Visit note: contract spraying group, orchards on terraces

The group sprays fruit for other growers and wants its people out of the drift. It needs a tracked, radio-controlled air-blast sprayer that one person steers from up to 50 m away. It will take 400 a year, run them itself and repair them in its own sheds.

**Getting about.** Rows are narrow and branches hang low: at most 1.8 m long, 0.9 m wide and 1.2 m high. It travels by van, so at most 350 kg dry. With a full tank it must do 4 km/h on the level, work rows that climb 15 degrees, take 20 degree ramps and turn on the spot. Soil is often wet: mean ground pressure below 30 kPa, and 50 mm free under the belly.

**Spraying.** At least 150 L a fill, and up to 175 kg of liquid. 15 L/min at 35 bar, reaching trees 4 m away on both sides. Each side can be shut off alone, and the operator starts and stops the spray from the handset. On level ground no more than half a litre may stay behind. A working day is eight hours, with no mains in the orchard.

**Safety.** If the radio link fails, it stops and holds on a 20 degree ramp. Fingers must not reach the fan, or what drives fan and pump.

**Rough use.** It will nudge trunks: 500 N anywhere along its front. People grab whatever sticks out, so the exposed suction fittings must take 200 N. Expect dust, sun, rain, spray chemicals and daily hosing down.

**Repairs.** Two mechanics with hand tools renew what wears each season in the fan and pump drives without taking the fan off, tension tracks from the side, and take out a track drive without lifting the tank.

# The design

**What the slopes and the soil ask**

I size the tracks for 465 kg full. The estimate is 255 kg dry plus 175 kg of liquid, so 35 kg is in reserve. With a rolling resistance of 0.1:

- 15 degrees: 465 × 9.81 × (0.259 + 0.097) = 1,620 N, or 95 N m at each sprocket of 117 mm pitch radius.
- 20 degrees: 117 N m each.
- Turning on the spot: about 150 N m each, an estimate to be tested.
- Holding on 20 degrees: 92 N m each, with no help from rolling resistance.

Two tracks 125 mm wide with 703 mm between end axles give 4,560 N / 0.176 m² = 26 kPa. Tracks 100 mm wide would give 32 kPa and fail.

**Main choices**

| Question | Taken | Rejected, and why |
|---|---|---|
| Power | Petrol engine for fan, pump and generator; electric tracks | Battery alone: 3.1 kW for 8 h is 25 kWh, about 165 kg at 150 Wh/kg, nearly half the mass limit |
| Track drive | Motor lengthwise on a worm gearbox | Motor in line across the machine: 112 + 190 + 36 = 338 mm a side, with 332 mm for both |
| Spray on and off | Jockey roller on the pump belt | Valves at 35 bar: the pump keeps turning, and the engine starts against it |
| Tank | Welded plastic sheet | Rotational moulding: also sound, but it needs a mould for 400 a year |

The tank's middle lies 148 mm behind the sprocket axis, so its changing load stays over the ground contact. Engine, pump and fan sit behind it. The control box goes in front, where five batteries of 5.6 kg help to balance the fan.

**Track drives that leave through the belly**

A 48 V motor gives 4.77 N m. Through 30:1 at 79 % that is 113 N m continuous, and 200 N m at the controller's 70 A. At 3,000 rpm the sprocket turns at 100 rpm; 11 teeth of 67 mm make 4.4 km/h. The 6 N m spring brake holds at least 180 N m at the sprocket.

The gearbox bolts to a 4 mm side plate backed by a 5 mm doubler. The shaft has a 21 mm core inside its keyway. At 200 N m the track pulls 1,705 N, and at worst half the machine's weight, 2,280 N, rests on the sprocket: 2,850 N together, 44.5 mm outside the bearing's middle. Bending of 139 MPa and shear of 110 MPa combine to about 236 MPa, below the 305 at which normalised C45 yields. Fatigue at the keyway, in rotating bending, is still to be worked out.

Each idler slides in a slot: 60 mm forward to fit the track, 24 mm back for wear. Its jack bolt lies above the track frame, where a spanner reaches it from the side. The idler's axle has to be slackened first, and its nut lies inside the chassis, where a loose one would need a second spanner. So the nut is a tapped bar of 80 × 40 × 20 mm that slides under a rail on the side plate and can't turn: at 300 N m its corner presses on the rail with 300 / 0.04 = 7,500 N. The bar has no nylon insert: the axle is held by its clamping force, about 300 / (0.2 × 0.02) = 75,000 N, and its tightness is to be checked along with the track's. That force puts 75,000 / 292 = 257 MPa on the S235 spacers beside the wheel's bearings, which yield at 235: they must become C45.

**One engine, three belt drives**

The fan takes 1.3 kW, the pump 1.8, the generator 1.0 and the belts 0.2: 4.3 of the engine's 4.5 kW. From an 80 mm crank pulley, 125 mm turns the fan at 2,300 rpm and 212 mm turns the pump at 1,360.

The clutch's actuator works through a spring. Squeezed 19.5 mm at 8.9 N/mm, it gives 174 N. On a 107 mm effective lever and a 200 mm arm that puts 93 N on the roller, and it keeps pressing as the belt stretches.

**Air and liquid**

Nine blades run in a 510 mm drum with 5 mm at the tips. Through an open outlet a hand would reach them, so eight rings of 3 mm wire stand round the fan's mouth, inside the vanes and nozzles. They cost an estimated 80 Pa on top of the fan's 290, which brings 2.7 m³/s down to 2.7 × √(290 / 370) = 2.4. The air leaves through a slot 98 mm wide and about 1.43 m long, at 17 m/s. Five vanes aim it.

The pump gives 26 L/min. Six 1.0 mm tips should take about 17 at 35 bar, and the rest returns through a jet that stirs the tank. Two cocks shut the sides separately. The pick-up dips into a sump 62 mm across and ends 8 mm above its bottom.

**Pieces and processes at 400 a year**

| Pieces | Material | Process, and what it asks |
|---|---|---|
| Chassis, track frames, stands, fan plates | S235, mostly 3 to 10 mm | Laser, brake, welding; flat blanks and open folds |
| Box, skids, belly pan, guards | DC01, 1.5 and 2 mm | Laser, brake |
| Air cone | DC01, 1.5 mm | Spinning; a round form |
| Grille, outlet's rings and rods | S235 wire, 3 and 5 mm; square rod, 6 mm | Bending, welding; the square rods give the rings a flat to be welded to |
| Sprockets, idlers, road wheels, pump pulley | Cast iron | Sand casting; 2.5 degrees of draft on the wheels, machined seats |
| Small pulleys, jockey roller | 11SMnPb30 | Turning |
| Fan and sprocket shafts | C45 | Turning, milled keyways |
| Fan hub and cap | Aluminium 6061-T6 | Turning, milled blade seats |
| Blades (3,600 a year), vanes (2,000) | PA6-GF30, PP | Injection moulding; slides core shank and pivot |
| Tank | PP sheet, 8 mm; baffle 5 mm | Laser, router bevels, hot bending, hot-gas welding; ends and floor are welded from outside |
| Bumper | S235 tube 32 × 2 and flat | Tube bending, laser, welding |
| Pads and mats | EPDM | Die cutting |

Engine, pump, generator, gearmotors, tracks, actuator, radio, nozzles, valves and strainer are bought.

**Cables and hoses kept off the tracks**

Cables leave the box through its floor and run in hangers under the deck. A conduit carries the starter cable past the left track. Suction and return hoses have a 25 mm bore, and the 6 mm spray hoses are rated at 60 bar. The left feed hose is clipped under the fan's drum; the right one is a free loop.

The main switch cuts the control supply: the contactor drops, the brakes close and the ignition is grounded. Loss of signal does the same.

**Building it and getting back in**

Weld and coat the frame. Lift in the gearmotors from below, then fit wheels and tracks. Pump, engine, generator, clutch and the guard's inner wall follow, then the pulleys with the pump's and the generator's belts. The fan unit is built on a bench and bolted on; then come fan belts, guard, spray hoses, bumper, box, tank, suction and return hoses, skids and belly pan.

For new fan and generator belts only the outer guard comes off; the fan stays. The pump belt asks for more: it is 8 mm high, and the finger that keeps it in its groove when it is slack stands 4 mm from the pulley's rim, as do two sleeves at the crank. The fan and generator belts sit nearer the crank's end and come off first, then all three, which are screwed on from the belts' side. For a track drive, jack the machine up and set its frame on stands, slacken the track and lever it off. Open the hatch, take out the road wheel's axle, unbolt the track frame from inside and draw it back clear of the sprocket; then take off sprocket, shaft and bearing housing, and lower the gearmotor through the hatch.

**Check against the brief**

| Target | Verdict |
|---|---|
| 1.8 × 0.9 × 1.2 m | Met: 1.61 × 0.78 × 1.05 m, with the handset on the lid |
| 350 kg dry | Met by estimate, 255 kg; to be weighed |
| 150 L, 175 kg | Met: about 172 L |
| 4 km/h | Met: 4.4 |
| 15 degree rows | Torque met: 95 of 113 N m |
| 20 degree ramps | Torque met for short climbs: 117 N m is above the continuous rating, below the peak. Tipping nose down with a full tank is to be tested. **Missed, and unsafe, if the signal fails or someone turns the main switch on the way down**: the brakes close at once and pull with at least 2 × 180 / 0.117 = 3,080 N, twice what holding takes, which can throw it on its nose. In both cases the controllers should first slow the tracks gently, with the control supply kept alive, and only then should the contactor drop; how gently, and how much farther it then runs, is to be worked out from the measured centre of mass |
| Turn on the spot | To be tested: about 150 of 200 N m |
| 30 kPa, 50 mm | Met: 26 kPa, 56 mm under the hatch |
| 15 L/min at 35 bar | Not shown: 17 takes a discharge coefficient of 0.72, and 15 takes 0.63. The tips' flow at 35 bar is to be had from their maker; if it falls short, they must be larger |
| Sides shut separately; spray from the handset | Met: a cock for each side, and the clutch's actuator |
| 4 m reach; 50 m radio | To be tested |
| Half a litre left | Not shown: the sump keeps about 0.1 L, but each millimetre left on the flat floor of 0.31 m² adds 0.3 L. To be measured on the level; if it is too much, the floor must slope to the sump |
| Eight hours | To be tested, with refuelling. At 3 km/h on the level the tracks need about 480 W at the motor shafts, against the generator's 720; long climbs drain the batteries. **Missed in rows that climb 15 degrees**: going up takes 1,620 × 0.83 / 0.79 = 1,700 W, so the batteries' 960 Wh last an hour of climbing at most, and 5 A refills them slowly. It needs a larger generator, charge regulator and engine |
| Stop and hold on 20 degrees | Torque met: 180 against 92 N m; grip on wet ground to be tested |
| 500 N at the front | Met: at the bar's end the nearer stay sees about 150 of S235's 235 MPa, and each of its two M8 bolts 5.7 kN across, where class 8.8 yields at about 13 |
| 200 N on suction fittings | Strainer post met, 110 of 235 MPa. If only the foot's width bears, the 3 mm deck under it sees 200 × 304 / 2 / 78 = 390 MPa, so it needs a doubler; deck and other fittings to be tested |
| Fingers | Belts and grille to be tested with a probe: the grille's gaps are 11 mm, but up to 19 mm round its middle disc. The air outlet complies only as drawn: the gaps between the rings, 10.75 - 3 = 7.75 mm, lie at least 24 mm from the blades, and the front gap of 12 mm lies 110 mm from them, where ISO 13857 asks for 20 and 100. The front gap has nothing to spare, as above 12 mm it would have to lie 120 mm away, and the others only 0.25 mm, as above 8 mm they would need 80. A ninth ring must bring them to 9.8 and 6.8 mm, and all are to be gauged on each machine |
| Weather, chemicals, hosing | To be tested |
| Repairs | Met for all the belts. A track drive comes out without lifting the tank, but the reach to the track frame's rear bolts, 130 mm behind the hatch's opening, is to be tried. Met for track tension: jack bolt and axle are both turned from the side, as the rail holds the axle's nut |

**Trade-offs**

- The engine has only 0.2 kW to spare, on estimated loads. This one I can't accept yet: the larger generator needs a larger engine anyway.
- The outlet's rings take about a tenth of the air, and can catch leaves that pass the grille.
- Nothing stirs the tank while the pump is declutched.
- On a 10 degree slope about 4 L stays in the tank.
- The tank screens the aerial from behind. If that costs the 50 m, the aerial must stand above the tank.
- The wheels have no suspension.

I still have to add the gentle stop, the ninth ring, the C45 spacers, the deck's doubler, and the larger generator, regulator and engine: the model below has none of them. The first two hold up the release, because people can get hurt.

design.py (build123d, millimetres) builds the pieces and their assembly, and ends with product, the parts list, where each made piece names the folder of its shop programs. Its other words: bodies: what moves as one, the first standing still; joins: how the copies of a body hold; joints: a tree, each at 0 in the pose drawn; stops: copies that meet at the end of a range; loops: pins that close a linkage; couples: gears, screws, belts and cables; rolls: how it runs on the floor; springs: their two ends; cables: drawn only; order: each copy with the way it comes from, and how far; show: about six seconds of the product at work; along: threaded on before the wire is fixed; carries: the load of its use; yearly: how many are made in a year; spec: the ratings, loads, sizes and flows of such a product; drives: what moves each axis; tools: tool points with their payload. Part 1 of 6:

FILE: design.py
"""Tracked radio-controlled orchard air-blast sprayer.

x runs rearward from the sprocket axis, y to the machine's right, z up from the floor.
Frame plates, box and fan housing are drawn about that origin; all else about its own.
"""
import math
from collections import namedtuple
from functools import cache

from build123d import *


SIDES = (-1, 1)  # left, right
X, Y, Z = Vector(1, 0, 0), Vector(0, 1, 0), Vector(0, 0, 1)
ADD, CUT, KEEP = Mode.ADD, Mode.SUBTRACT, Mode.INTERSECT
GAP = 0.5  # round the largest battery of its type in the tray
PLAY = 0.3  # a side, where cut, folded or welded pieces go into each other
EDGE_BREAK = 0.3  # on the cut edges that a hand meets: chamfered on the fan's flat plates, brushed on the folded sheets; left off the solids
CLEAR = {3: 3.4, 4: 4.5, 5: 5.5, 6: 6.6, 8: 9, 10: 11, 12: 13.5, 20: 21}  # clearance holes, ISO 273
WELD_HOLE = {6: 8, 8: 10.5}  # take the centring collar of a weld nut, DIN 929
SLIP, PRESS = 0.03, 0.012  # come off a shaft where a hub slides on, and off a bore that grips an outer ring (M7)
TIGHT, FLOAT = 0.008, 0.2  # goes on a shaft that grips an inner ring (k5); end play of the second bearing of a pair
G14, G38, G34 = (13.157, 1.337), (16.662, 1.337), (26.441, 1.814)  # pipe threads, ISO 228: diameter, pitch
KEYS = {20: (6, 6, 3.5, 2.8, 25), 25: (8, 7, 4, 3.3, 25)}  # DIN 6885 by shaft: width, height, depth in shaft and hub, length
TRACK_KEY = (*KEYS[25][:4], 50)
BEARINGS = {6200: (10, 30, 9), 6204: (20, 47, 14), 6205: (25, 52, 15)}  # bore, outside, width; all sealed (2RS)
HUB_RING, HUB_NOSE_R = (25.1, 33, 2), 22  # the ring lies between a keyed hub and the inner ring of a 6205

# Tracks and wheels
TRACK_PITCH, TRACK_LINKS, TEETH = 67, 32, 11
TRACK_W, BAND_T, LUG_H, HORN_H, HORN_GAP = 125, 14, 10, 23, 34
WHEEL_R, ROAD_R, RIM_W, WEB_T, HUB_W, TOOTH_H = 109, 73, 28, 10, 60, 12
DRAFT = math.tan(math.radians(2.5))  # of the castings
PITCH_R = TRACK_PITCH * TEETH / math.tau
WHEELBASE = TRACK_PITCH * (TRACK_LINKS - TEETH) / 2
AXLE_Z = WHEEL_R + BAND_T + LUG_H
ROAD_X, ROAD_Z = 350, ROAD_R + BAND_T + LUG_H
IDLER_TRAVEL, IDLER_RESERVE = 60, 24

# Chassis
SIDE_T, DECK_T, BELLY_T, SKID_T = 4, 3, 2, 2
CHASSIS_Y, CHASSIS_LOW, CHASSIS_TOP, CHASSIS_FLANGE = 170, 68, 300, 36
NOSE_X, TAIL_X, BELLY_X = -345, 960, (-187, 796)
INNER_Y, DECK_Z, DECK_X = CHASSIS_Y - SIDE_T, CHASSIS_TOP + DECK_T, (-112, 750)
BEAM, BEAM_WALL, BEAM_XS, BEAM_Z, VENT_D = 40, 3, (-140, 520), 100, 6
DOUBLER_T, DOUBLER_KNEE, DOUBLER_TOP = 5, 160, (45, 284)  # it backs the side plate at each track drive: half width and height of its top
SKID_L, SKID_FLANGE, SKID_BOLTS, SKID_BOLT_IN = 216, 40, (57, 195), 22
LIP_L, LIP_BOLTS = 40, [(775, s * 90) for s in SIDES]  # the tail skid's foot is bolted to the belly, clear of the tracks
PAN_X, PAN_DEPTH, PAN_LAP, PAN_RAMP = (-96, 330), 10, 30, 20  # the hatch under the track drives
PAN_BOLTS = [(x + s * PAN_LAP / 2, y) for s, x in zip(SIDES, PAN_X) for y in (-120, 0, 120)]
CHANNEL_X, CHANNEL_Z, CHANNEL_W, CHANNEL_T = (56, 766), (65, 183), 134, 5
TRACK_Y, CHANNEL_IN = CHASSIS_Y + CHANNEL_W / 2, CHANNEL_W - 2 * CHANNEL_T
SPACER_L = (CHANNEL_IN - HUB_W) / 2
AXLE_WASHER = (21, 37, 3)  # ISO 7089, M20
LEG_WINDOW = (95, 270, 90, 150)  # it lightens the channel's inner leg ahead of its bolts
WEB_WINDOW, ROAD_WINDOW = 44, 190  # width of the windows in the channel's web, and length of the one over the road wheel
TENSION_X, TENSION_Z, TENSION_T, TENSION_W = 472, 202, 12, 48  # the jack bolt lies above the channel, where a spanner reaches it from the side
TENSION_BOLT_L, PUSHER_T = 140, 10
TENSION_HEAD_R, TENSION_FOOT_H = 12, 5  # plate and pusher are so narrow that the horns of a sagging track pass on both sides
FORK_L, FORK_END, FORK_W, FORK_T, FORK_BEND, FORK_HOLE = 120, 24, 45, 5, 10, 20.5
FORK_Y = CHANNEL_IN / 2 - AXLE_WASHER[2]  # outside of its legs
PUSHER_X = WHEELBASE - FORK_L - PUSHER_T  # the face that the jack bolt bears on
NUT_BAR, NUT_RAIL = (80, 40, 20), 12  # the nut of an idler's axle, and the square rail that keeps it from turning
NUT_RAIL_Z = AXLE_Z + NUT_BAR[1] / 2 + 1  # its underside, with room for the axle's play in the slot
FRAME_BOLTS = [(x, z) for x in (305, 460) for z in (90, 152)]
DECK_GROMMETS, GROMMET_HOLE = [(440, -70), (535, -100)], 25
HANGER_XS, HANGER_ZS, HANGER_HOLE = (-90, 372), (262, 222), 30  # they carry the cables under the deck

# Track drives, along y from the middle of the machine. Full, it weighs 465 kg: each sprocket needs 117 N m up 20 degrees and 150 to turn on
# the spot. 4.77 N m through 30:1 at 79 % give 113, and 200 at the controller's 70 A
RATIO, WORM_OFFSET, GEARBOX_W, GEARBOX_PCD, GEARBOX_R, GEARBOX_TOP = 30, 63, 112, 95, 72, 102  # size 63 worm gearbox
DOUBLER_Y = INNER_Y - DOUBLER_T  # the face that the gearbox is bolted to
GEARBOX_Y = DOUBLER_Y - GEARBOX_W / 2
GEARBOX_TAPPED, GEARBOX_FLANGE_T = 18, 12
MOTOR_X, MOTOR_L, MOTOR_R, MOTOR_FLANGE, MOTOR_BOLTS = 95, 190, 48, 110, 92
AXLE_BEARING_Y, HOUSING_FLANGE_R, HOUSING_FLANGE_T = 185, 55, 10
SPIGOT_D, REGISTER_DEPTH = 70, 5  # the axle housing reaches through side plate and doubler into the gearbox's register
SPROCKET_HUB = (AXLE_BEARING_Y + BEARINGS[6205][2] + HUB_RING[2] - TRACK_Y, 20)  # its ends, from the middle of the track
CASTLE_Y, SPLIT_PIN_Y = TRACK_Y + SPROCKET_HUB[1] + 4, 280
GEARBOX_KEY_Y, SPROCKET_KEY_Y = GEARBOX_Y + 15, TRACK_Y - 9

# Tank, welded from polypropylene sheet
TANK_X, TANK_W, TANK_TOP, TANK_SHOULDER = (-114, 410), 634, 892, 148
TANK_WALL, PAD_T = 8, 5
TANK_BEVEL = TANK_WALL - 1  # ends and floor are bevelled 45 degrees, and welded through from outside; the rod that fills the V is left off
BAFFLE_T, BAFFLE_TOP, BAFFLE_PORT = 5, 740, (130, 110)  # it ties the ends together and stills the liquid, which circles through its ports
TANK_LOW, NECK_X = DECK_Z + PAD_T, sum(TANK_X) / 2
COLLAR_D, COLLAR_H, NECK_D, NECK_BORE, NECK_H = 210, 4, 188, 160, 56
NECK_SPIGOT_D, NECK_PITCH = 170, 12  # a buttress thread that shuts in two turns
NECK_THREAD_END = 44
LEDGE_D, LEDGE_DEPTH, BREATHER_D = 168, 5, 8  # the seat of the basket, and the lid's vent
VENT_GROOVE = (68, 1)  # reach and depth; it keeps the vent open under whatever lies on the lid
LID_R, LID_T, LID_H, LID_RIBS, LID_STEP = 96.5, 3.5, 51, 6, 1.5
GASKET, GASKET_SQUEEZE, GASKET_STRETCH = (165, 182, 3), 1, 1  # closed-cell foam, which a hand can squeeze: bore, outside and thickness as cut
LID_Z = TANK_TOP + NECK_H + GASKET[2] - GASKET_SQUEEZE + LID_STEP  # underside of the lid's crown
TANK_FEET = [(NECK_X + e * 230, s * 110) for e in SIDES for s in SIDES]
Boss = namedtuple("Boss", "thread hole flange rise depth")  # a polypropylene fitting that is spin-welded into the tank's wall
FOOT_BOSS, PORT_BOSS, DRAIN_BOSS = Boss((8, 1.25), 22, 32, PAD_T, 20), Boss(G34, 36, 48, 3, 17), Boss(G38, 25, 34, 3, 17)
PORT_X, PORT_THREAD = TANK_X[1] + PORT_BOSS.rise, 16
JET_D, JET_L, JET_DIP = 5, 44, 20  # the overflow, 9 L/min or more, leaves the return connector at 8 m/s and sweeps the floor
DRAIN_AT, SUCTION_AT, RETURN_AT = (-283, 340), (22, 345), (250, 430)  # y and z on the rear face
# The pump draws from a sump in the middle of the floor, which leaves 0.1 L on level ground and about 4 L on a slope of 10 degrees
SUMP_AT, SUMP_D, SUMP_WALL, SUMP_DEPTH = (NECK_X, SUCTION_AT[0]), 70, 4, 29
PICK_UP_D, PICK_UP_BORE, PICK_UP_GAP, FUSION_DEPTH, ELBOW_REACH = 25, 18, 8, 16, 14  # PP pipe 25 x 3.5 in fusion sockets, DIN 16962
PICK_UP_X = (NECK_X + ELBOW_REACH, TANK_X[1] - PORT_BOSS.depth - 2)

# Control box and bumper
BOX_X, BOX_Y, BOX_TOP, BOX_BEVEL, BOX_T = (-353, -152), 296, 692, 95, 2
BOX_FLOOR, PANEL_X = CHASSIS_TOP + BOX_T, BOX_X[1] - BOX_T
COVER_BOLTS, FRONT_BOLTS = [(-169, 660), (-169, 460), (-249, 326)], [(s * 147, 355) for s in SIDES]
BOX_FEET = [(x, s * 150) for x in (-222, -180) for s in SIDES]
HINGE_Y, HINGE_PITCH, HINGE_REACH, HINGE_T = 186, 34, 16, 1.5
SEAL_W, SEAL_T, SEAL_GAP = 8, 4, 3  # a foam strip under the lid is squeezed on the walls' edges
LID_SLITS, LID_SLIT = [(s * 172, 582) for s in SIDES], (35, 3)
HINGE_PIN = (BOX_X[1] + 3, BOX_TOP + BOX_T + 3)
METER_AT, SWITCH_AT, SOCKET_AT, SOCKET_PITCH = (-272, 588), (-218, 592), (-272, 507), 48
BATTERY, BATTERY_X, BATTERY_YS, TRAY_T = (182, 78, 170), -252, (-212, -99, -21, 99, 212), 5  # the last starts the engine
CLAMP_W, CLAMP_OVER, CLAMP_PAD_T, MAT_T = 30, 30, 3, 2
BOX_GROMMETS = [(x, 39) for x in (-318, -284, -222, -190)]
Unit = namedtuple("Unit", "length width height terminals fins")
CONVERTER, CONVERTER_AT = Unit(96, 60, 30, 3, 4), (-254, 540)
CONTROLLER, CONTROLLER_AT = Unit(170, 80, 40, 6, 6), [(-125, 628), (-125, 535)]
CONTACTOR, CONTACTOR_AT = Unit(54, 48, 46, 3, 0), (26, 535)
FUSES, FUSES_AT = Unit(80, 28, 26, 5, 0), (133, 545)
STARTER_FUSE, STARTER_FUSE_AT = Unit(56, 28, 26, 2, 0), (155, 505)
REGULATOR, REGULATOR_AT = Unit(84, 76, 30, 4, 5), (218, 620)
RECEIVER, RECEIVER_AT = Unit(44, 26, 14, 2, 0), (236, 530)
EAR, EAR_T, TERMINAL_H = 11, 3, 5  # EAR is from a unit's end to its screw
BOARD, BOARD_AT, BOARD_HOLES, STANDOFF_H = (140, 100, 1.6), (70, 625), (130, 90), 10
BOARD_PLUGS = {"supply": (50, 42), "contactor": (30, 42), "actuator": (2, 42), "engine": (-34, 42), "left": (-62, -22), "right": (-62, 8),
               "receiver": (62, -12)}
TUBE_D, TUBE_WALL, TUBE_BEND = 32, 2, 96
BUMPER_X, BUMPER_Z, BUMPER_Y, BUMPER_END, BUMPER_SWEEP = -424, 496, 302, 80, 45
STAY_PLAY, SHIM_W = 2, 24  # a side, between the welded bumper and the welded frame; slotted shims fill what is left of it
STAY_Y, STAY_Z = INNER_Y - STAY_PLAY - TUBE_D / 2, 277
BUMPER_PLATE_X, BUMPER_PLATE_Z, BUMPER_PLATE_T = -359, (262, 298), 5
STAY_END, STAY_BOLT_XS, SLEEVE_D = -264, (-320, -287), 14

# Engine, generator, pump and belts. At 3600 rpm the fan takes 1.3 kW (2300 rpm, 2.4 m3/s), the pump 1.8 (at 35 bar), the generator 1.0
# (15 A) and the belts 0.2: 4.3 of the engine's 4.5 kW
ENGINE_AT, SHAFT_Z = Vector(745, -155, 490), 106  # under the shaft's flange; standard height of the shaft
ENGINE_FEET = [(x, y) for x in (-37, -113) for y in (-66, 96)]  # standard 162 x 76
ENGINE_FOOT_T, ENGINE_SLIDE, CYLINDER_LEAN = 14, (-10, 18), 25
STAND_X, STAND_Y, STAND_LAP, ENGINE_PLATE_T = (570, 742), (-CHASSIS_Y - SIDE_T, -28), 22, 6
STAND_TOP = ENGINE_AT.Z - ENGINE_PLATE_T
GENERATOR_AT, GENERATOR_BOLTS, GENERATOR_PLATE_T, GENERATOR_SLIDE = Vector(730, -101, 380), 70, 5, (-6, 12)
PUMP_AT, PUMP_FOOT = Vector(655, 55, 500), 70
PUMP_FEET, PUMP_SLIDE = [(s * 58, y) for s in SIDES for y in (48, 88)], (-4, 6)
PUMP_STAND_X, PUMP_STAND_Y, PUMP_STAND_BOLTS, CLEAT_T, CLEAT_BOLT_Z = (580, 730), (28, 170), (625, 710), 8, 328
PUMP_COCKS, COCK_LEANS = (45, -53), (30, 17)  # for the left and right nozzles; their outlets lean rearward, and carry the hoses past the track
FILTER_AT, FILTER_POST_X, POST_T, FILTER_BOLTS = Vector(478, 165, 607), 520, 8, (-13, 13)
FAN_Z = 603
CRANK, FAN, PUMP, GENERATOR = (ENGINE_AT.Y, ENGINE_AT.Z + SHAFT_Z), (0, FAN_Z), (PUMP_AT.Y, PUMP_AT.Z), (GENERATOR_AT.Y, GENERATOR_AT.Z)
CRANK_PD, FAN_PD, PUMP_PD, GENERATOR_PD = 80, 125, 212, 80  # pitch diameters
PUMP_BELT_X, GENERATOR_BELT_X, FAN_BELT_XS = 773, 792, (807, 822)
BELT_W, BELT_H, BELT_PITCH, GROOVE_DEPTH = 13, 8, 3.3, 12  # A section, ISO 4183
SMALL_FLANK, LARGE_FLANK = math.tan(math.radians(17)), math.tan(math.radians(19))  # grooves of 34 degrees up to 118 across, and 38 above
CRANK_HUB, PUMP_HUB, GENERATOR_HUB, FAN_PULLEY_HUB = (755, 805), (747, 783), (770, 802), (809, 841)  # x of each hub's ends
END_WASHER_T = 4
FAN_PULLEY_RECESS = 45  # it sinks the end bolt, and leaves 14 to the pump's pulley for a belt to pass

# Pump clutch: through a spring, the actuator swings a jockey roller into the slack run of the pump's belt. The spring's 174 N give 90 N in
# that run, and 50 when the belt has stretched by 11; the pump needs 30. Drawn back, the roller leaves the belt 20 too long
ACTUATOR_AT, ACTUATOR_STROKE = Vector(492, -217, 339), 25
BRACKET_T, PIVOT_D, PIVOT_L = 6, 10, 22  # the actuator's eye turns on a sleeve that its bolt clamps
CLUTCH, LEVER_L, LEVER_ANGLE, ARM_L, ARM_ANGLE = (-4, 335), 110, 105, 200, 125
LEVER_X, ARM_X, LEVER_T, CLUTCH_D, CLUTCH_FLATS, JOCKEY_R = ACTUATOR_AT.X + PIVOT_L / 2, 746, 10, 20, 14, 50
CLUTCH_WASHER, CLUTCH_END = (13, 24, 2.5), 19  # ISO 7089, M12, which spans the flatted hole of lever and arm; the shaft beyond each
ARM_SWING, JOCKEY_SLEEVE_D = (121, 137), 16  # from a stretched belt to the roller drawn back
CLUTCH_LUG_XS, BUSH_D = (LEVER_X + LEVER_T + 3.5, ARM_X - LEVER_T - 3.5), 26
STEM_D, STEM_L, STEM_HEAD, STEM_THREAD = 10, 60, (16, 7), 13  # a shoulder screw in the actuator's rod carries the spring, ISO 7379
SPRING_WIRE, SPRING_D, SPRING_COILS, SPRING_FREE, SPRING_RESERVE = 2.4, 18, 10, 58, 5.5
SPRING_WASHER, SWIVEL_WASHER = (10.5, 20, 2), (8.4, 16, 1.6)  # ISO 7089, M10 and M8
SPRING_L = STEM_L - SPRING_WASHER[2] - CLUTCH_FLATS - SPRING_RESERVE
GUIDE_PINS, GUIDE_SLEEVE = [(54, 95), (54, 230)], (8.4, 13, 30)  # radius and angle; they lift the slack belt off the crank pulley
KEEPER_D, KEEPER_GAP = GUIDE_SLEEVE[1], 4  # a third sleeve is the finger that keeps the slack belt in its groove
KEEPER_R, KEEPER_T = 14, 10  # the lug that it is screwed to

# Fan
PLATE_X, PLATE_T, OUTLET_W, PLATE_R, PLATE_CORNER_Z = 866, 3, 98, 348, 433
OUTLET_X = (PLATE_X + PLATE_T, PLATE_X + PLATE_T + OUTLET_W)
PLATE_LOW = CHASSIS_TOP  # front plate and floor stand on the side plates
PLATE_FOOT = PLATE_R - (PLATE_CORNER_Z - PLATE_LOW)
DRUM_R, DRUM_T, DRUM_END, DRUM_FLANGE_R, FLOOR_T = 255, 1.5, 1157, 284, 2
BRACKET_X, BRACKET_Y, BRACKET_BOLTS = 758, CHASSIS_Y + PLAY + SIDE_T, [(785, 322), (831, 322)]
BRACKET_SHELF, RIB_DEPTH, RIB_KNEE, RIB_TOP = 420, 30, 510, 620  # each bracket runs on as a rib, which tapers for the belts to pass
PLATE_HOLES, RING_HOLES = [(s * 312, 444) for s in SIDES] + [(33, 860)], [(s * 125, 315) for s in SIDES]
CLIP_SLEEVE, CLIP_REACH, CLIP_T = (6.4, 12, 20), 18, 2  # a clip holds the left feed hose off the frame's tail
LUG, FLOOR_BOLT_X, FLOOR_BOLT_IN = (66, 36, 4), 913, 36
VANE_R, VANE_STEP, VANE_LEANS, VANE_SWING = 317, 42, (-65, -30, 0, 30, 65), 30
VANE_SLEEVE, VANE_WASHER, VANE_SQUEEZE = (6.4, 10, OUTLET_W), (10.2, 15, 3), 0.6  # steel takes the bolt's load, rubber holds the vane
NOZZLE_R, NOZZLE_ANGLES, TEE_X = 325, (20, 60, 100), 34
CONE_R, CONE_H, CONE_T, CONE_FLANGE_R, CONE_PCD = (155, 72), 112, 1.5, 186, 342
FAN_TUBE_X, FAN_TUBE_D, FAN_FLANGE_T, FAN_FLANGE_PCD = (843, 990), 68, 8, 104
FAN_SPIGOT_D = 65  # the tube's flange butts against the step from it
TUBE_THREAD, TUBE_NUT = (60, 1.5), (80, 9)  # a round nut clamps the cone's nose to the tube, so that the cone braces it, DIN 70852
FAN_HUB_L, FAN_HUB_R, FAN_HUB_RIM, FAN_BOSS_R = 50, 74, (12, 46), 24
BLADES, BLADE_PITCH, BLADE_ROOT, BLADE_BOLT_R, SHANK_D, BLADE_T, TIP_GAP = 9, 20, 48, 64, 20, 3, 5
# The hub is split in the plane of the blades. Its bolts draw the split shut, which squeezes each shank and the two flats of its collar;
# the flats set the pitch, and the collar takes the blade's 650 N
HUB_SPLIT, HUB_GAP = sum(FAN_HUB_RIM) / 2, 0.2
ROOT_D, ROOT_FLATS, ROOT_SEAT = 30, 22, 52  # the collar, and the radius at which it bears
BLADE_X = FAN_TUBE_X[1] + HUB_SPLIT
GRILLE_X, GRILLE_BOLT_R, GRILLE_R, GRILLE_PITCH, GRILLE_TURNS, WIRE_D = DRUM_END + PLATE_T, 271, 62, 14, 14, 3
SPOKE_D, SPOKE_EYE, SPOKE_START, GRILLE_DISC_R = 5, 6, 25, 52
GRILLE_ANGLES = range(30, 360, 60)
# Rings of wire round the fan's mouth keep hands off the blades. Gaps up to 8 must lie 20 away, and gaps up to 12 must lie 100, ISO 13857
CAGE_R, CAGE_RINGS, CAGE_PITCH, CAGE_RODS = 262, 8, 10.75, 12  # they clear the vanes, and the end of the guard's top bolt
CAGE_ROD = 6  # square, so that each ring lies across a flat face for its weld
GUARD_X, GUARD_T = (BRACKET_X, 860), 1.5
GUARD_END = BRACKET_BOLTS[0][1] + 14  # it ends above the bracket's bolts, so that it comes off without them
GUARD = [(-300, 500), (-300, 692), (-147, 835), (105, 835), (BRACKET_Y + GUARD_T, 625), (BRACKET_Y + GUARD_T, GUARD_END)]
GUARD_FLOOR_L, GUARD_FLOOR_SLOPE = 148, 32  # it closes the guard from below on the left
GUARD_TABS = [((-300, 595), (-1, 0)), ((0, 835), (0, 1)), ((GUARD[4][0], 570), (1, 0))]  # root and direction
GUARD_TAB_L, GUARD_TAB_W, GUARD_TAB_HOLE, GUARD_TAB_SLOT = 50, 30, 24, 12
GUARD_STUD_X, GUARD_STUD_DOWN, STUD_WASHER = 819, 70, (8.4, 32, 4)
NOTCH_DEPTH, NOTCH_START, NOTCH_END_Y = 9, 52, 55  # the guard stands off the muffler, from part way up its left slope
# The guard's wall shuts the belts off from engine and pump. It stays on the frame when the guard comes off for a change of belts
WALL_X, WALL_GAP, WALL_PLAY = (GUARD_X[0], GUARD_X[0] + GUARD_T), 1, 2.5  # the gap lies at its edge, the play round what passes through it
WALL_STEP_Z, WALL_STEP_Y = 715, (-257, 138)  # it steps back with the notch, which stiffens it
WALL_FEET, WALL_STAYS, WALL_TAB_W = [(s * 130, 322) for s in SIDES], [(-278, 520), (130, 645)], 30
CONDUIT = [(562, -188, 328), (616, -188, 332), (650, -212, 368), (678, -254, 432), (694, -290, 510)]  # it sleeves the starter's cable past the track
HOSE_D, HOSE_BORE, LINE_D, LINE_BORE, BARB_L = 32, 25, 12, 6, 30


# Features

PLANES = {"x": Plane.YZ, "y": Plane.XZ, "z": Plane.XY}  # sketches in (y, z), (x, z) and (x, y)


def polar(r, angle, about=(0, 0)):
    return about[0] + r * math.cos(math.radians(angle)), about[1] + r * math.sin(math.radians(angle))


def round_fan(r, angle):
    """y and z at a radius from the fan's axis, the angle from upright toward the right."""
    return polar(r, 90 - angle, FAN)


def grid(du, dv, about=(0, 0)):
    return [(about[0] + s * du / 2, about[1] + t * dv / 2) for s in SIDES for t in SIDES]


def at(point, z=Z, x=None):
    """A place with its z axis, and its x axis where that matters."""
    return Plane(origin=point, z_dir=z, x_dir=x).location


def corners(points):
    """Each corner as (start, middle of its arc, end). A third number rounds it, or chamfers it if negative."""
    spots, out = [Vector(*p[:2]) for p in points], []
    for k, p in enumerate(points):
        here, size = spots[k], p[2] if len(p) > 2 else 0
        u, v = (spots[k - 1] - here).normalized(), (spots[(k + 1) % len(spots)] - here).normalized()
        half = math.radians(u.get_angle(v)) / 2
        leg = size / math.tan(half) if size > 0 else -size
        out.append((here + u * leg, here + (u + v).normalized() * (size / math.sin(half) - size) if size > 0 else None, here + v * leg))
    return out


def outline(points):
    """A flat face through corner points."""
    ends, edges = corners(points), []
    for (start, middle, end), following in zip(ends, ends[1:] + ends[:1]):
        if middle is not None:
            edges.append(Edge.make_three_point_arc(start, middle, end))
        elif (end - start).length > 1e-6:
            edges.append(Edge.make_line(start, end))
        if (following[0] - end).length > 1e-6:
            edges.append(Edge.make_line(end, following[0]))
    return Face(Wire(edges))


def oblong(u0, u1, v0, v1, r=0):
    return [(u0, v0, r), (u1, v0, r), (u1, v1, r), (u0, v1, r)]


def slot(a, b, width):
    """A slot between the centres a and b."""
    along = (Vector(*b) - Vector(*a)).normalized() * width / 2
    across = Vector(-along.Y, along.X)
    ends = [Vector(*a) - along - across, Vector(*b) + along - across, Vector(*b) + along + across, Vector(*a) - along + across]
    return [(p.X, p.Y, width / 2) for p in ends]


def both_sides(half):
    """An outline that is symmetric about u = 0, from its right half."""
    return half + [(-p[0], *p[1:]) for p in reversed(half) if p[0]]


def folded(points, t, r=None):
    """The section of a folded sheet: one face runs through the points, the metal lies to their left."""
    r, spots = r or t, [Vector(*p) for p in points]
    ways = [(b - a).normalized() for a, b in zip(spots, spots[1:])]
    near, far = [], []
    for p, u, v in zip(spots, ways[:1] + ways, ways + ways[-1:]):
        turn, left = u.cross(v).Z, Vector(-u.Y - v.Y, u.X + v.X) * (t / (1 + u.dot(v)))
        radii = (0, 0) if abs(turn) < 1e-9 else (r + t, r) if turn > 0 else (r, r + t)
        near.append((p.X, p.Y, radii[0]))
        far.append((p.X + left.X, p.Y + left.Y, radii[1]))
    return near + far[::-1]


def prism(axis, shape, start, end, mode=ADD, edge=0):
    """Extrudes an outline along an axis or a plane's normal; edge rounds its far end."""
    plane, way = PLANES.get(axis, axis) if isinstance(axis, str) else axis, -1 if axis == "y" else 1
    solid = Solid.extrude(plane.offset(way * start) * (outline(shape) if isinstance(shape, list) else shape), plane.z_dir * way * (end - start))
    if edge:
        solid = solid.fillet(edge, solid.faces().sort_by(Axis(plane.origin, plane.z_dir * way * (end - start)))[-1].edges())
    add(solid, mode=mode)


def block(x0, x1, y0, y1, z0, z1, r=0, mode=ADD):
    """A box, with all edges rounded by r."""
    solid = Solid.make_box(abs(x1 - x0), abs(y1 - y0), abs(z1 - z0), Plane((min(x0, x1), min(y0, y1), min(z0, z1))))
    add(solid.fillet(r, solid.edges()) if r else solid, mode=mode)


def rod(a, b, d, mode=ADD, edge=0):
    """A cylinder from a to b; edge rounds the end at b."""
    way = Vector(b) - Vector(a)
    solid = Solid.make_cylinder(d / 2, way.length, Plane(a, z_dir=way))
    add(solid.fillet(edge, solid.faces().sort_by(Axis(a, way))[-1].edges()) if edge else solid, mode=mode)


def holes(axis, centres, d, start=-2000, end=2000, mode=CUT):
    """Round holes along an axis; with mode ADD, bosses."""
    plane, way = PLANES[axis], -1 if axis == "y" else 1
    first = plane.offset(min(way * start, way * end))
    add([Solid.make_cylinder(d / 2, abs(end - start), first.shift_origin(first.from_local_coords(c))) for c in centres], mode=mode)


def hexagon(af, about=(0, 0)):
    return [polar(af / math.sqrt(3), a, about) for a in range(0, 360, 60)]


def knob(r, lobes, depth, about=(0, 0)):
    """The outline of a lobed hand knob."""
    return [(*polar(r - depth * (k % 4 > 1), k * 90 / lobes, about), r / lobes / 2) for k in range(4 * lobes)]


def turned(profile, place=Location(), mode=ADD):
    """Revolves an outline of (radius, z) about z."""
    add(Solid.revolve(Plane.XZ * outline(profile), 360, Axis.Z).moved(place), mode=mode)


def bent_path(points, r=None, straight=0):
    """Straights through the points, joined by bends of radius r, or by the widest bends that leave both ends straight."""
    spots, edges = [Vector(p) for p in points], []
    last = spots[0]
    for a, b, c in zip(spots, spots[1:], spots[2:]):
        u, v = (a - b).normalized(), (c - b).normalized()
        room = min((p - b).length - straight if p in (spots[0], spots[-1]) else (p - b).length / 2 - 1 for p in (a, c))
        leg = r / math.tan(math.radians(u.get_angle(v)) / 2) if r else room
        edges += [Edge.make_line(last, b + u * leg), Edge.make_tangent_arc(b + u * leg, -u, b + v * leg)]
        last = b + v * leg
    return Wire(edges + [Edge.make_line(last, spots[-1])])


def hose_path(start, out, run, end, back, straight):
    """From a fitting at start, facing out, to one at end, facing back. run: how far it leads out, its corners, and how far it leads in."""
    return bent_path([start, start + out * run[0], *run[1:-1], end + back * run[-1], end], straight=straight)


def pipe(path, d, bore=0, mode=ADD):
    """Sweeps a round section along a path."""
    plane = Plane(path @ 0, z_dir=path % 0)
    add(Solid.sweep(Face(Wire.make_circle(d / 2, plane), [Wire.make_circle(bore / 2, plane)] if bore else []), path), mode=mode)


def seam(axis, shape, level, width=1):
    """The groove where two shells of a housing meet, round its outline."""
    edge = outline(shape).outer_wire()
    prism(axis, Face(edge.offset_2d(width), [edge.offset_2d(-width)]), level - width / 2, level + width / 2, CUT)


def key_seat(d, z, key=None):
    """The keyway of a shaft along z, on its +x side."""
    width, _, depth, _, length = key or KEYS[d]
    prism("x", slot((0, z - (length - width) / 2), (0, z + (length - width) / 2), width), d / 2 - depth, d, CUT)


def keyway(d):
    """The keyway of a hub along z, on its +x side."""
    width, _, _, depth, _ = KEYS[d]
    block(0, d / 2 + depth, -width / 2, width / 2, -1000, 1000, mode=CUT)


LEVER_PIN, JOCKEY = polar(LEVER_L, LEVER_ANGLE, CLUTCH), polar(ARM_L, ARM_ANGLE, CLUTCH)
ACTUATOR_WAY = Vector(ACTUATOR_AT.X, *LEVER_PIN) - ACTUATOR_AT


# Welded frame

def skid_place(end):
    """The front (-1) or rear (1) skid: x runs up the slope, z into the chassis."""
    return at((BELLY_X[end > 0], 0, CHASSIS_LOW), (-end, 0, 1), (end, 0, 1))


SKID_HOLES = [tuple((skid_place(e) * Pos(u, 0, SKID_BOLT_IN)).position)[::2] for e, us in zip(SIDES, (SKID_BOLTS, SKID_BOLTS[1:])) for u in us]
GEARBOX_HOLES = [polar(GEARBOX_PCD / 2, a) for a in range(45, 360, 90)]
IDLER_SLOT = slot((WHEELBASE - IDLER_TRAVEL + 0.5, AXLE_Z), (WHEELBASE + IDLER_RESERVE, AXLE_Z), CLEAR[20])
CLAMP_BOLTS = [(BATTERY_X, s * BOX_FEET[1][1]) for s in SIDES]


@cache
def make_side_plate_right():
    nose_z, tail_z = CHASSIS_LOW + BELLY_X[0] - NOSE_X, CHASSIS_LOW + TAIL_X - BELLY_X[1]
    flange_end, below_bend, tab_top = DECK_X[1], CHASSIS_TOP - 2 * SIDE_T, BRACKET_BOLTS[0][1] + 20
    with BuildPart() as plate:
        prism("y", [(NOSE_X, below_bend), (NOSE_X, nose_z, 20), (BELLY_X[0], CHASSIS_LOW, 20), (BELLY_X[1], CHASSIS_LOW, 20), (TAIL_X, tail_z, 25),
                    (TAIL_X, CHASSIS_TOP, 15), (PLATE_X - 12, CHASSIS_TOP), (PLATE_X - 12, tab_top, 8), (flange_end + 8, tab_top, 8),
                    (flange_end + 8, below_bend - 8, 4), (flange_end, below_bend - 8, 4), (flange_end, below_bend)], INNER_Y, CHASSIS_Y)
        prism("x", folded([(CHASSIS_Y, below_bend - 20), (CHASSIS_Y, CHASSIS_TOP), (CHASSIS_Y - CHASSIS_FLANGE, CHASSIS_TOP)], SIDE_T),
              NOSE_X, flange_end)
        prism("y", IDLER_SLOT, 0, CHASSIS_Y, CUT)
        prism("y", oblong(305, 400, 196, 240, 10), 0, CHASSIS_Y, CUT)  # lets the motors' warm air out
        holes("y", [(0, AXLE_Z)], SPIGOT_D + 2 * PLAY)
        holes("y", [(ROAD_X, ROAD_Z)], CLEAR[20])
        holes("y", [(x, AXLE_Z + z) for x, z in GEARBOX_HOLES] + SKID_HOLES + FRAME_BOLTS + [(x, STAY_Z) for x in STAY_BOLT_XS], CLEAR[8])
        holes("y", BRACKET_BOLTS, WELD_HOLE[8])
        holes("z", [p for p in BOX_FEET + CLAMP_BOLTS if p[1] > 0], WELD_HOLE[8], below_bend, CHASSIS_TOP)
    return plate.part


def make_side_plate_left():
    with BuildPart() as plate:
        add(make_side_plate_right().mirror(Plane.XZ))
    return plate.part


def make_drive_doubler():
    """Welded all round to the side plate, and at its front corner to the cross beam and the belly; the housing's bolts clamp its middle."""
    half = -BEAM_XS[0] - BEAM / 2
    with BuildPart() as doubler:
        prism("y", both_sides([(half, CHASSIS_LOW + BELLY_T), (half, DOUBLER_KNEE, 30), (*DOUBLER_TOP, 20)]), -DOUBLER_T / 2, DOUBLER_T / 2)
        holes("y", [(0, AXLE_Z)], SPIGOT_D + 2 * PLAY)
        holes("y", [(x, AXLE_Z + z) for x, z in GEARBOX_HOLES], CLEAR[8])
    return doubler.part


def make_nut_rail():
    """Its x counts from the idler's axis; it is as long as the nut's way."""
    half = NUT_BAR[0] / 2
    with BuildPart() as rail:
        block(-IDLER_TRAVEL - half, IDLER_RESERVE + half, -NUT_RAIL / 2, NUT_RAIL / 2, 0, NUT_RAIL)
    return rail.part


def make_belly_plate():
    with BuildPart() as plate:
        prism("z", oblong(PAN_X[1], BELLY_X[1] - 4, -INNER_Y, INNER_Y), CHASSIS_LOW, CHASSIS_LOW + BELLY_T)
        holes("z", TANK_FEET[2:], 36)  # drains, and the spanner's way to the rear tank bolts
        holes("z", PAN_BOLTS[3:], WELD_HOLE[8])
        holes("z", LIP_BOLTS, CLEAR[8])
    return plate.part


def make_front_belly_plate():
    with BuildPart() as plate:
        prism("z", oblong(BELLY_X[0] + 4, PAN_X[0], -INNER_Y, INNER_Y), CHASSIS_LOW, CHASSIS_LOW + BELLY_T)
        holes("z", PAN_BOLTS[:3], WELD_HOLE[8])
    return plate.part


def make_nose_plate():
    low, top = CHASSIS_LOW + BELLY_X[0] - NOSE_X + 8, CHASSIS_TOP - 2
    notch_y, notch_z = STAY_Y - TUBE_D / 2 - STAY_PLAY, STAY_Z - TUBE_D / 2 - STAY_PLAY
    with BuildPart() as plate:
        prism("x", both_sides([(INNER_Y, low), (INNER_Y, notch_z), (notch_y, notch_z, 8), (notch_y, top, 3)]), NOSE_X + 4, NOSE_X + 4 + SIDE_T)
    return plate.part


def make_cross_beam():
    with BuildPart() as beam:
        prism("y", oblong(-BEAM / 2, BEAM / 2, -BEAM / 2, BEAM / 2, 2 * BEAM_WALL), -INNER_Y, INNER_Y)
        half = BEAM / 2 - BEAM_WALL
        prism("y", oblong(-half, half, -half, half, BEAM_WALL), -INNER_Y, INNER_Y, CUT)
        holes("z", [(0, 0)], VENT_D, -BEAM, 0)
    return beam.part


PUMP_FOOT_BOLTS = [(x, PUMP_STAND_Y[0] - 18) for x in PUMP_STAND_BOLTS]


def make_deck():
    with BuildPart() as deck:
        prism("z", oblong(*DECK_X, -CHASSIS_Y + 8, CHASSIS_Y - 8, 5), CHASSIS_TOP, DECK_Z)
        for y, z in WALL_FEET:  # tabs for the guard's wall
            prism("y", folded([(DECK_X[1], CHASSIS_TOP), (WALL_X[0], CHASSIS_TOP), (WALL_X[0], z + 12)], DECK_T), y - WALL_TAB_W / 2, y + WALL_TAB_W / 2)
        holes("x", WALL_FEET, WELD_HOLE[6])
        holes("z", TANK_FEET, CLEAR[8])
        holes("z", PUMP_FOOT_BOLTS, WELD_HOLE[8])
        holes("z", DECK_GROMMETS, GROMMET_HOLE)
        prism("z", oblong(-60, 360, -60, 60, 30), CHASSIS_TOP, DECK_Z, CUT)  # lets the motors' warm air rise
    return deck.part


def make_cable_hanger():
    r = HANGER_HOLE / 2 + 9
    with BuildPart() as hanger:
        prism("x", both_sides([(r, HANGER_ZS[1] - r, r - 1), (r, CHASSIS_TOP)]), -DECK_T, 0)
        holes("x", [(0, z) for z in HANGER_ZS], HANGER_HOLE)
    return hanger.part


def track_frame(side):
    """An upturned channel inside the track, about the middle of the track's width."""
    half, (low, top) = CHANNEL_W / 2, CHANNEL_Z
    with BuildPart() as frame:
        prism("x", folded([(half, low), (half, top), (-half, top), (-half, low)], CHANNEL_T, 6), *CHANNEL_X)
        prism("y", [(CHANNEL_X[0], top + 1), (CHANNEL_X[0], low, 18), (CHANNEL_X[1], low, 18), (CHANNEL_X[1], top + 1)], -half, half, KEEP)
        for x0, x1 in ((0, 128), (ROAD_X - ROAD_WINDOW / 2, ROAD_X + ROAD_WINDOW / 2), (PUSHER_X - IDLER_TRAVEL - 6, CHANNEL_X[1] + 50)):
            prism("z", oblong(x0, x1, -WEB_WINDOW / 2, WEB_WINDOW / 2, 10), low, top, CUT)  # sprocket, pusher and idler rise through the web
        prism("y", IDLER_SLOT, -half, half, CUT)
        holes("y", [(ROAD_X, ROAD_Z)], CLEAR[20])
        holes("y", FRAME_BOLTS, WELD_HOLE[8], 0, -side * half)
        prism("y", oblong(*LEG_WINDOW, 20), 0, -side * half, CUT)
    return frame.part


def make_track_frame_left():
    return track_frame(-1)


def make_track_frame_right():
    return track_frame(1)


def make_tension_plate():
    """About the jack bolt. Its foot stands on the channel's web, and its head lies under the gap between the track's horns."""
    low, r = CHANNEL_Z[1] - TENSION_Z, TENSION_HEAD_R
    with BuildPart() as plate:
        prism("x", both_sides([(TENSION_W / 2, low), (TENSION_W / 2, low + TENSION_FOOT_H, 2), (r, low + TENSION_FOOT_H, 6), (r, r, r)]), 0, TENSION_T)
        holes("x", [(0, 0)], 12)
    return plate.part


def engine_slots(z0, z1, ys):
    """Slots across the machine: sliding the engine tensions the fan belts."""
    for x, y in ENGINE_FEET:
        if y in ys:
            prism("z", slot(*[(ENGINE_AT.X + x, ENGINE_AT.Y + y + shift) for shift in ENGINE_SLIDE], CLEAR[8]), z0, z1, CUT)


def make_engine_stand():
    left, right = STAND_Y
    with BuildPart() as stand:
        prism("x", folded([(right, STAND_TOP), (left, STAND_TOP), (left, CHASSIS_TOP - STAND_LAP)], SIDE_T), *STAND_X)
        engine_slots(STAND_TOP - SIDE_T, STAND_TOP, [ENGINE_FEET[1][1]])
    return stand.part


def make_stand_wall():
    with BuildPart() as wall:
        prism("y", oblong(*STAND_X, DECK_Z, STAND_TOP - SIDE_T), STAND_Y[1] - SIDE_T, STAND_Y[1])
    return wall.part


def make_engine_plate():
    with BuildPart() as plate:
        prism("z", oblong(ENGINE_AT.X - 140, STAND_X[1] - 8, ENGINE_AT.Y - 90, STAND_Y[1] - 1, 8), STAND_TOP, ENGINE_AT.Z)
        engine_slots(STAND_TOP, ENGINE_AT.Z, [y for _, y in ENGINE_FEET])
    return plate.part


def make_generator_plate():
    """About the generator's axis; sliding it down tensions its belt."""
    half = (STAND_Y[1] - STAND_Y[0]) / 2 - SIDE_T
    with BuildPart() as plate:
        prism("x", oblong(-half, half, -60, 70), 0, GENERATOR_PLATE_T)
        prism("x", slot(*[(0, shift) for shift in GENERATOR_SLIDE], 44), 0, GENERATOR_PLATE_T, CUT)
        for y, z in grid(GENERATOR_BOLTS, GENERATOR_BOLTS):
            prism("x", slot(*[(y, z + shift) for shift in GENERATOR_SLIDE], CLEAR[8]), 0, GENERATOR_PLATE_T, CUT)
    return plate.part


def make_clutch_lug():
    with BuildPart() as lug:
        prism("x", both_sides([(22, DECK_Z - CLUTCH[1]), (22, 22, 22)]), 0, LEVER_T)
        holes("x", [(0, 0)], BUSH_D)  # for a 20 x 26 sintered bush
    return lug.part


def make_actuator_bracket():
    """About the actuator's rear pin."""
    foot = DECK_Z - ACTUATOR_AT.Z
    with BuildPart() as bracket:
        prism("x", [(-12, foot, 5), (120, foot), (120, foot + 24, 5), (12, foot + 24, 5), (12, 12, 12), (-12, 12, 12)], 0, BRACKET_T)
        holes("x", [(0, 0)], CLEAR[6])
    return bracket.part


KEEPER_Z = PUMP_AT.Z - PUMP_PD / 2 - BELT_PITCH - KEEPER_GAP - KEEPER_D / 2 - DECK_Z


def make_belt_keeper():
    """A lug at the deck's rear edge. Its finger is screwed on from the belts' side, and comes off for a new belt."""
    with BuildPart() as keeper:
        prism("x", both_sides([(KEEPER_R, 0), (KEEPER_R, KEEPER_Z + KEEPER_R, KEEPER_R)]), -KEEPER_T, 0)
        holes("x", [(0, KEEPER_Z)], 8)
    return keeper.part


def make_pump_cleat():
    outer = PUMP_STAND_Y[1] - SIDE_T
    with BuildPart() as cleat:
        prism("y", [(PUMP_STAND_X[0] + 20, DECK_Z), (PUMP_STAND_X[1], DECK_Z), (PUMP_STAND_X[1], DECK_Z + 44, 6),
                    (PUMP_STAND_X[0] + 20, DECK_Z + 44, 6)], outer - CLEAT_T, outer)
        holes("y", [(x, CLEAT_BOLT_Z) for x in PUMP_STAND_BOLTS], 8)
    return cleat.part


def make_filter_post():
    y, z = FILTER_AT.Y, FILTER_AT.Z
    with BuildPart() as post:
        prism("x", [(y - 60, DECK_Z), (y - 8, DECK_Z), (y + 26, DECK_Z + 80, 20), (y + 26, z + 18, 8), (y - 26, z + 18, 8),
                    (y - 26, DECK_Z + 80, 20)], FILTER_POST_X, FILTER_POST_X + POST_T)
        holes("x", [(y + d, z) for d in FILTER_BOLTS], CLEAR[6])
    return post.part

# Bolted to the frame

def make_pump_stand():
    (left, right), top = PUMP_STAND_Y, PUMP_AT.Z - PUMP_FOOT
    with BuildPart() as stand:
        prism("x", folded([(right, DECK_Z + 2), (right, top), (left, top), (left, DECK_Z + SIDE_T), (left - 32, DECK_Z + SIDE_T)], SIDE_T),
              *PUMP_STAND_X)
        holes("z", PUMP_FOOT_BOLTS, CLEAR[8])
        holes("y", [(x, CLEAT_BOLT_Z) for x in PUMP_STAND_BOLTS], CLEAR[8], right - SIDE_T, right)
        for x, y in PUMP_FEET:  # sliding the pump sets its belt's tension
            prism("z", slot(*[(PUMP_AT.X + x, PUMP_AT.Y + y + shift) for shift in PUMP_SLIDE], CLEAR[8]), top - SIDE_T, top, CUT)
    return stand.part


SKID_Y = INNER_Y - PLAY
SKID = [(-SKID_Y, SKID_FLANGE), (-SKID_Y, 0), (SKID_Y, 0), (SKID_Y, SKID_FLANGE)]


def make_skid_plate():
    with BuildPart() as skid:
        prism("x", folded(SKID, SKID_T), 8, SKID_L)
        holes("y", [(u, SKID_BOLT_IN) for u in SKID_BOLTS], WELD_HOLE[8])
    return skid.part


def make_tail_skid():
    """Its foot is folded forward, and lies on the belly plate."""
    knee, start, half = (BELLY_T * math.sqrt(2), 0), 12, SKID_Y - 3 * SKID_T
    with BuildPart() as skid:
        prism("x", folded(SKID, SKID_T), start, SKID_L)
        prism("y", folded([polar(LIP_L, 135, knee), knee, (2 * start, 0)], SKID_T), -half, half)
        holes("y", [(SKID_BOLTS[1], SKID_BOLT_IN)], WELD_HOLE[8])
        with Locations(*[skid_place(1).inverse() * Pos(x, y, CHASSIS_LOW + BELLY_T) for x, y in LIP_BOLTS]):
            Cylinder(WELD_HOLE[8] / 2, 10, mode=CUT)
    return skid.part


def make_belly_pan():
    """With it off, the motors' plugs and brakes lie open, and each gearmotor drops straight out."""
    (front, rear), top, half = PAN_X, CHASSIS_LOW - BELLY_T, CHASSIS_Y - 3 * BELLY_T
    low, rim = top - PAN_DEPTH, CHASSIS_LOW - PLAY
    with BuildPart() as pan:
        prism("y", folded([(front - PAN_LAP, top), (front, top), (front + PAN_RAMP, low), (rear - PAN_RAMP, low), (rear, top), (rear + PAN_LAP, top)],
                          BELLY_T), -half, half)
        prism("x", folded([(-CHASSIS_Y, rim), (-CHASSIS_Y, low), (CHASSIS_Y, low), (CHASSIS_Y, rim)], BELLY_T), front + PAN_RAMP + 10,
              rear - PAN_RAMP - 10)
        holes("z", PAN_BOLTS, CLEAR[8])
    return pan.part


BUMPER_PATH = [(x, -y, 0) for y, x in both_sides([polar(BUMPER_END, BUMPER_SWEEP, (BUMPER_Y, 0)), (BUMPER_Y, 0)])]
STAY_PATH = [(STAY_END - BUMPER_X, 0, STAY_Z - BUMPER_Z), (0, 0, STAY_Z - BUMPER_Z), (0, 0, -4)]


def make_bumper_bar():
    with BuildPart() as bar:
        pipe(bent_path(BUMPER_PATH, TUBE_BEND), TUBE_D, TUBE_D - 2 * TUBE_WALL)
    return bar.part


def make_bumper_stay():
    """About the bar's axis, to which its top is coped."""
    with BuildPart() as stay:
        pipe(bent_path(STAY_PATH, TUBE_BEND), TUBE_D, TUBE_D - 2 * TUBE_WALL)
        holes("y", [(0, 0)], TUBE_D, -TUBE_D, TUBE_D)
        holes("y", [(x - BUMPER_X, STAY_Z - BUMPER_Z) for x in STAY_BOLT_XS], SLEEVE_D)
    return stay.part


def make_bumper_plate():
    """Joins the two stays in front of the nose."""
    half = STAY_Y - TUBE_D / 2
    with BuildPart() as plate:
        prism("x", oblong(-half, half, *BUMPER_PLATE_Z, 3), BUMPER_PLATE_X, BUMPER_PLATE_X + BUMPER_PLATE_T)
    return plate.part


# Running gear: wheels turn about z, which points outward

def rim_profile(r):
    """From the web out over the rim of a cast wheel and back."""
    half = [(r - 14, WEB_T / 2, 4), (r - 14 + RIM_W / 2 * DRAFT, RIM_W / 2, 2), (r - RIM_W / 2 * DRAFT, RIM_W / 2, 2)]
    return half + [(r, 0)] + [(p[0], -p[1], p[2]) for p in reversed(half)]


def wheel_windows(first):
    """Four kidney windows, drafted both ways from the parting."""
    def window(grow):
        return outline([(46 - grow, -15 - grow, 9 + grow), (74, -38 - 1.3 * grow, 11 + grow), (88 + grow, 0, 40 + grow),
                        (74, 38 + 1.3 * grow, 11 + grow), (46 - grow, 15 + grow, 9 + grow)])
    with BuildPart() as cutter:
        for s in SIDES:
            loft([window(0), window(0.5).moved(Pos(0, 0, s * (WEB_T / 2 + 1)))], ruled=True)
    add([cutter.part.rotate(Axis.Z, first + 90 * k) for k in range(4)], mode=CUT)


WHEEL_HUB_R, WHEEL_BORE = 33, 41
SEAT_R, WHEEL_SEAT = (BEARINGS[6204][1] - PRESS) / 2, HUB_W / 2 - BEARINGS[6204][2]  # for a 6204


def bearing_seat(shoulder):
    return [(SEAT_R, HUB_W / 2, -0.7), (SEAT_R, shoulder), (WHEEL_BORE / 2, shoulder)]


def wheel_profile(r):
    foot = WHEEL_HUB_R + (HUB_W - WEB_T) / 2 * DRAFT
    return ([(WHEEL_HUB_R, HUB_W / 2), (foot, WEB_T / 2, 5)] + rim_profile(r) + [(foot, -WEB_T / 2, 5), (WHEEL_HUB_R, -HUB_W / 2)]
            + [(p[0], -p[1], *p[2:]) for p in bearing_seat(WHEEL_SEAT - FLOAT)] + bearing_seat(WHEEL_SEAT)[::-1])


def make_road_wheel():
    with BuildPart() as wheel:
        turned(wheel_profile(ROAD_R))
    return wheel.part


@cache
def make_idler():
    with BuildPart() as wheel:
        turned(wheel_profile(WHEEL_R))
        wheel_windows(20)
    return wheel.part


SPROCKET_HUB_R, SPROCKET_NOSE = 26, (HUB_NOSE_R, 6)  # the nose reaches into the axle housing
NOSE_CHAMFER = 3  # it clears the lugs of the circlip
SPROCKET_PROFILE = ([(SPROCKET_HUB_R, SPROCKET_HUB[1]), (SPROCKET_HUB_R + (SPROCKET_HUB[1] - WEB_T / 2) * DRAFT, WEB_T / 2, 5)] + rim_profile(WHEEL_R)
                    + [(SPROCKET_HUB_R - (SPROCKET_HUB[0] + SPROCKET_NOSE[1] + WEB_T / 2) * DRAFT, -WEB_T / 2, 5),
                       (SPROCKET_HUB_R, SPROCKET_HUB[0] + SPROCKET_NOSE[1]),
                       (SPROCKET_NOSE[0], SPROCKET_HUB[0] + SPROCKET_NOSE[1]), (SPROCKET_NOSE[0], SPROCKET_HUB[0], -NOSE_CHAMFER),
                       (12.5, SPROCKET_HUB[0], -0.5), (12.5, SPROCKET_HUB[1], -0.5)])


@cache
def make_sprocket():
    def tooth(less):
        return outline([(WHEEL_R - 6, -17 + less), (WHEEL_R + TOOTH_H - less, -7 + less, 4), (WHEEL_R + TOOTH_H - less, 7 - less, 4),
                        (WHEEL_R - 6, 17 - less)])
    with BuildPart() as one:
        for s in SIDES:
            loft([tooth(0), tooth(0.7).moved(Pos(0, 0, s * (RIM_W / 2 - 3)))], ruled=True)
    with BuildPart() as sprocket:
        turned(SPROCKET_PROFILE)
        with PolarLocations(0, TEETH):
            add(one.part)
        wheel_windows(15)
        keyway(25)
    return sprocket.part


SHAFT_ENDS, SHAFT_THREAD, THREAD_RELIEF, SHAFT_RELIEF_R = (GEARBOX_Y - GEARBOX_W / 2 + 1, SPLIT_PIN_Y + 9), (20, 1.5), 4, 8.8
SHAFT_SHOULDER = TRACK_Y + SPROCKET_HUB[1] - 2
HUB_SEAT, JOURNAL = 12.5 - SLIP / 2, 12.5 + TIGHT / 2
SHAFT_COLLAR = DOUBLER_Y + 1  # the 6205 alone locates the shaft, which floats in the gearbox's hollow shaft
SPROCKET_SHAFT = [(0, SHAFT_ENDS[0]), (HUB_SEAT, SHAFT_ENDS[0], -1), (HUB_SEAT, SHAFT_COLLAR), (16, SHAFT_COLLAR, -0.5), (16, AXLE_BEARING_Y, -0.5),
                  (JOURNAL, AXLE_BEARING_Y), (JOURNAL, AXLE_BEARING_Y + BEARINGS[6205][2] - 1), (HUB_SEAT, AXLE_BEARING_Y + BEARINGS[6205][2]),
                  (HUB_SEAT, SHAFT_SHOULDER, -1), (10, SHAFT_SHOULDER), (10, SHAFT_ENDS[1], -1.2), (0, SHAFT_ENDS[1])]
END_HOLE = (20, 26)  # M8 in a shaft's end: thread and drilled depth


def end_hole(z, way):
    turned([(0, z), (4, z), (4, z + way * END_HOLE[0]), (3.4, z + way * END_HOLE[0]), (3.4, z + way * END_HOLE[1]), (0, z + way * (END_HOLE[1] + 2))],
           mode=CUT)


def make_sprocket_shaft():
    with BuildPart() as shaft:
        turned(SPROCKET_SHAFT)
        turned(oblong(SHAFT_RELIEF_R, 11, SHAFT_SHOULDER, SHAFT_SHOULDER + THREAD_RELIEF), mode=CUT)  # relief of the M20 x 1.5
        for z in (GEARBOX_KEY_Y, SPROCKET_KEY_Y):
            key_seat(25, z, TRACK_KEY)
        holes("x", [(0, SPLIT_PIN_Y)], 4)
    return shaft.part


HOUSING_END, SEAT_6205 = AXLE_BEARING_Y + 20, (BEARINGS[6205][1] - PRESS) / 2
CIRCLIP_GROOVE = (27.5, AXLE_BEARING_Y + BEARINGS[6205][2], 2.15)  # DIN 472, 52 x 2: radius, start, width
SPIGOT_R, SPIGOT_END = (SPIGOT_D - SLIP) / 2, DOUBLER_Y - REGISTER_DEPTH + 0.5
AXLE_HOUSING = [(22.5, SPIGOT_END), (SPIGOT_R, SPIGOT_END, -0.7), (SPIGOT_R, CHASSIS_Y), (HOUSING_FLANGE_R, CHASSIS_Y, -0.5),
                (HOUSING_FLANGE_R, CHASSIS_Y + HOUSING_FLANGE_T, -1), (33, CHASSIS_Y + HOUSING_FLANGE_T),
                (33, HOUSING_END, -1), (SEAT_6205, HOUSING_END, -0.7), (SEAT_6205, AXLE_BEARING_Y), (22.5, AXLE_BEARING_Y)]


def make_axle_housing():
    r, start, width = CIRCLIP_GROOVE
    with BuildPart() as housing:
        turned(AXLE_HOUSING)
        turned(oblong(25, r, start, start + width), mode=CUT)
        holes("z", GEARBOX_HOLES, CLEAR[8])
    return housing.part


def spacer_profile(length):
    """On an M20 axle, against the inner ring of a 6204."""
    return [(10.15, 0, -0.3), (14, 0, -0.3), (14, length, -0.3), (10.15, length, -0.3)]


def make_wheel_spacer():
    with BuildPart() as spacer:
        turned(spacer_profile(SPACER_L))
    return spacer.part


IDLER_SPACER_L = FORK_Y - FORK_T - HUB_W / 2


def make_idler_spacer():
    with BuildPart() as spacer:
        turned(spacer_profile(IDLER_SPACER_L))
    return spacer.part


def make_idler_fork():
    """About the idler's axis; the pusher is welded to its back."""
    with BuildPart() as fork:
        prism("z", folded([(FORK_END, FORK_Y), (-FORK_L, FORK_Y), (-FORK_L, -FORK_Y), (FORK_END, -FORK_Y)], FORK_T, FORK_BEND),
              -FORK_W / 2, FORK_W / 2)
        holes("y", [(0, 0)], FORK_HOLE)
    return fork.part


def make_nut_bar():
    """About the idler's axle, with its outer face on z = 0."""
    length, height, t = NUT_BAR
    with BuildPart() as bar:
        prism("z", oblong(-height / 2, height / 2, -length / 2, length / 2), -t, 0)
        holes("z", [(0, 0)], 20)
    return bar.part


def make_fork_pusher():
    """Its heights count from the idler's axis. Its neck rises through the channel's web to the jack bolt, and its shoulders slide under the web."""
    shoulder, neck = CHANNEL_Z[1] - CHANNEL_T - PLAY - AXLE_Z, WEB_WINDOW / 2 - 2
    foot, r = CHANNEL_Z[1] + TENSION_FOOT_H - AXLE_Z, TENSION_HEAD_R
    with BuildPart() as pusher:
        prism("x", both_sides([(neck, -FORK_W / 2, 5), (2 * neck, FORK_W / 2), (2 * neck, shoulder, 3), (neck, shoulder),
                               (neck, foot, 2), (r, foot, 5), (r, TENSION_Z - AXLE_Z + r, r)]), 0, PUSHER_T)
    return pusher.part
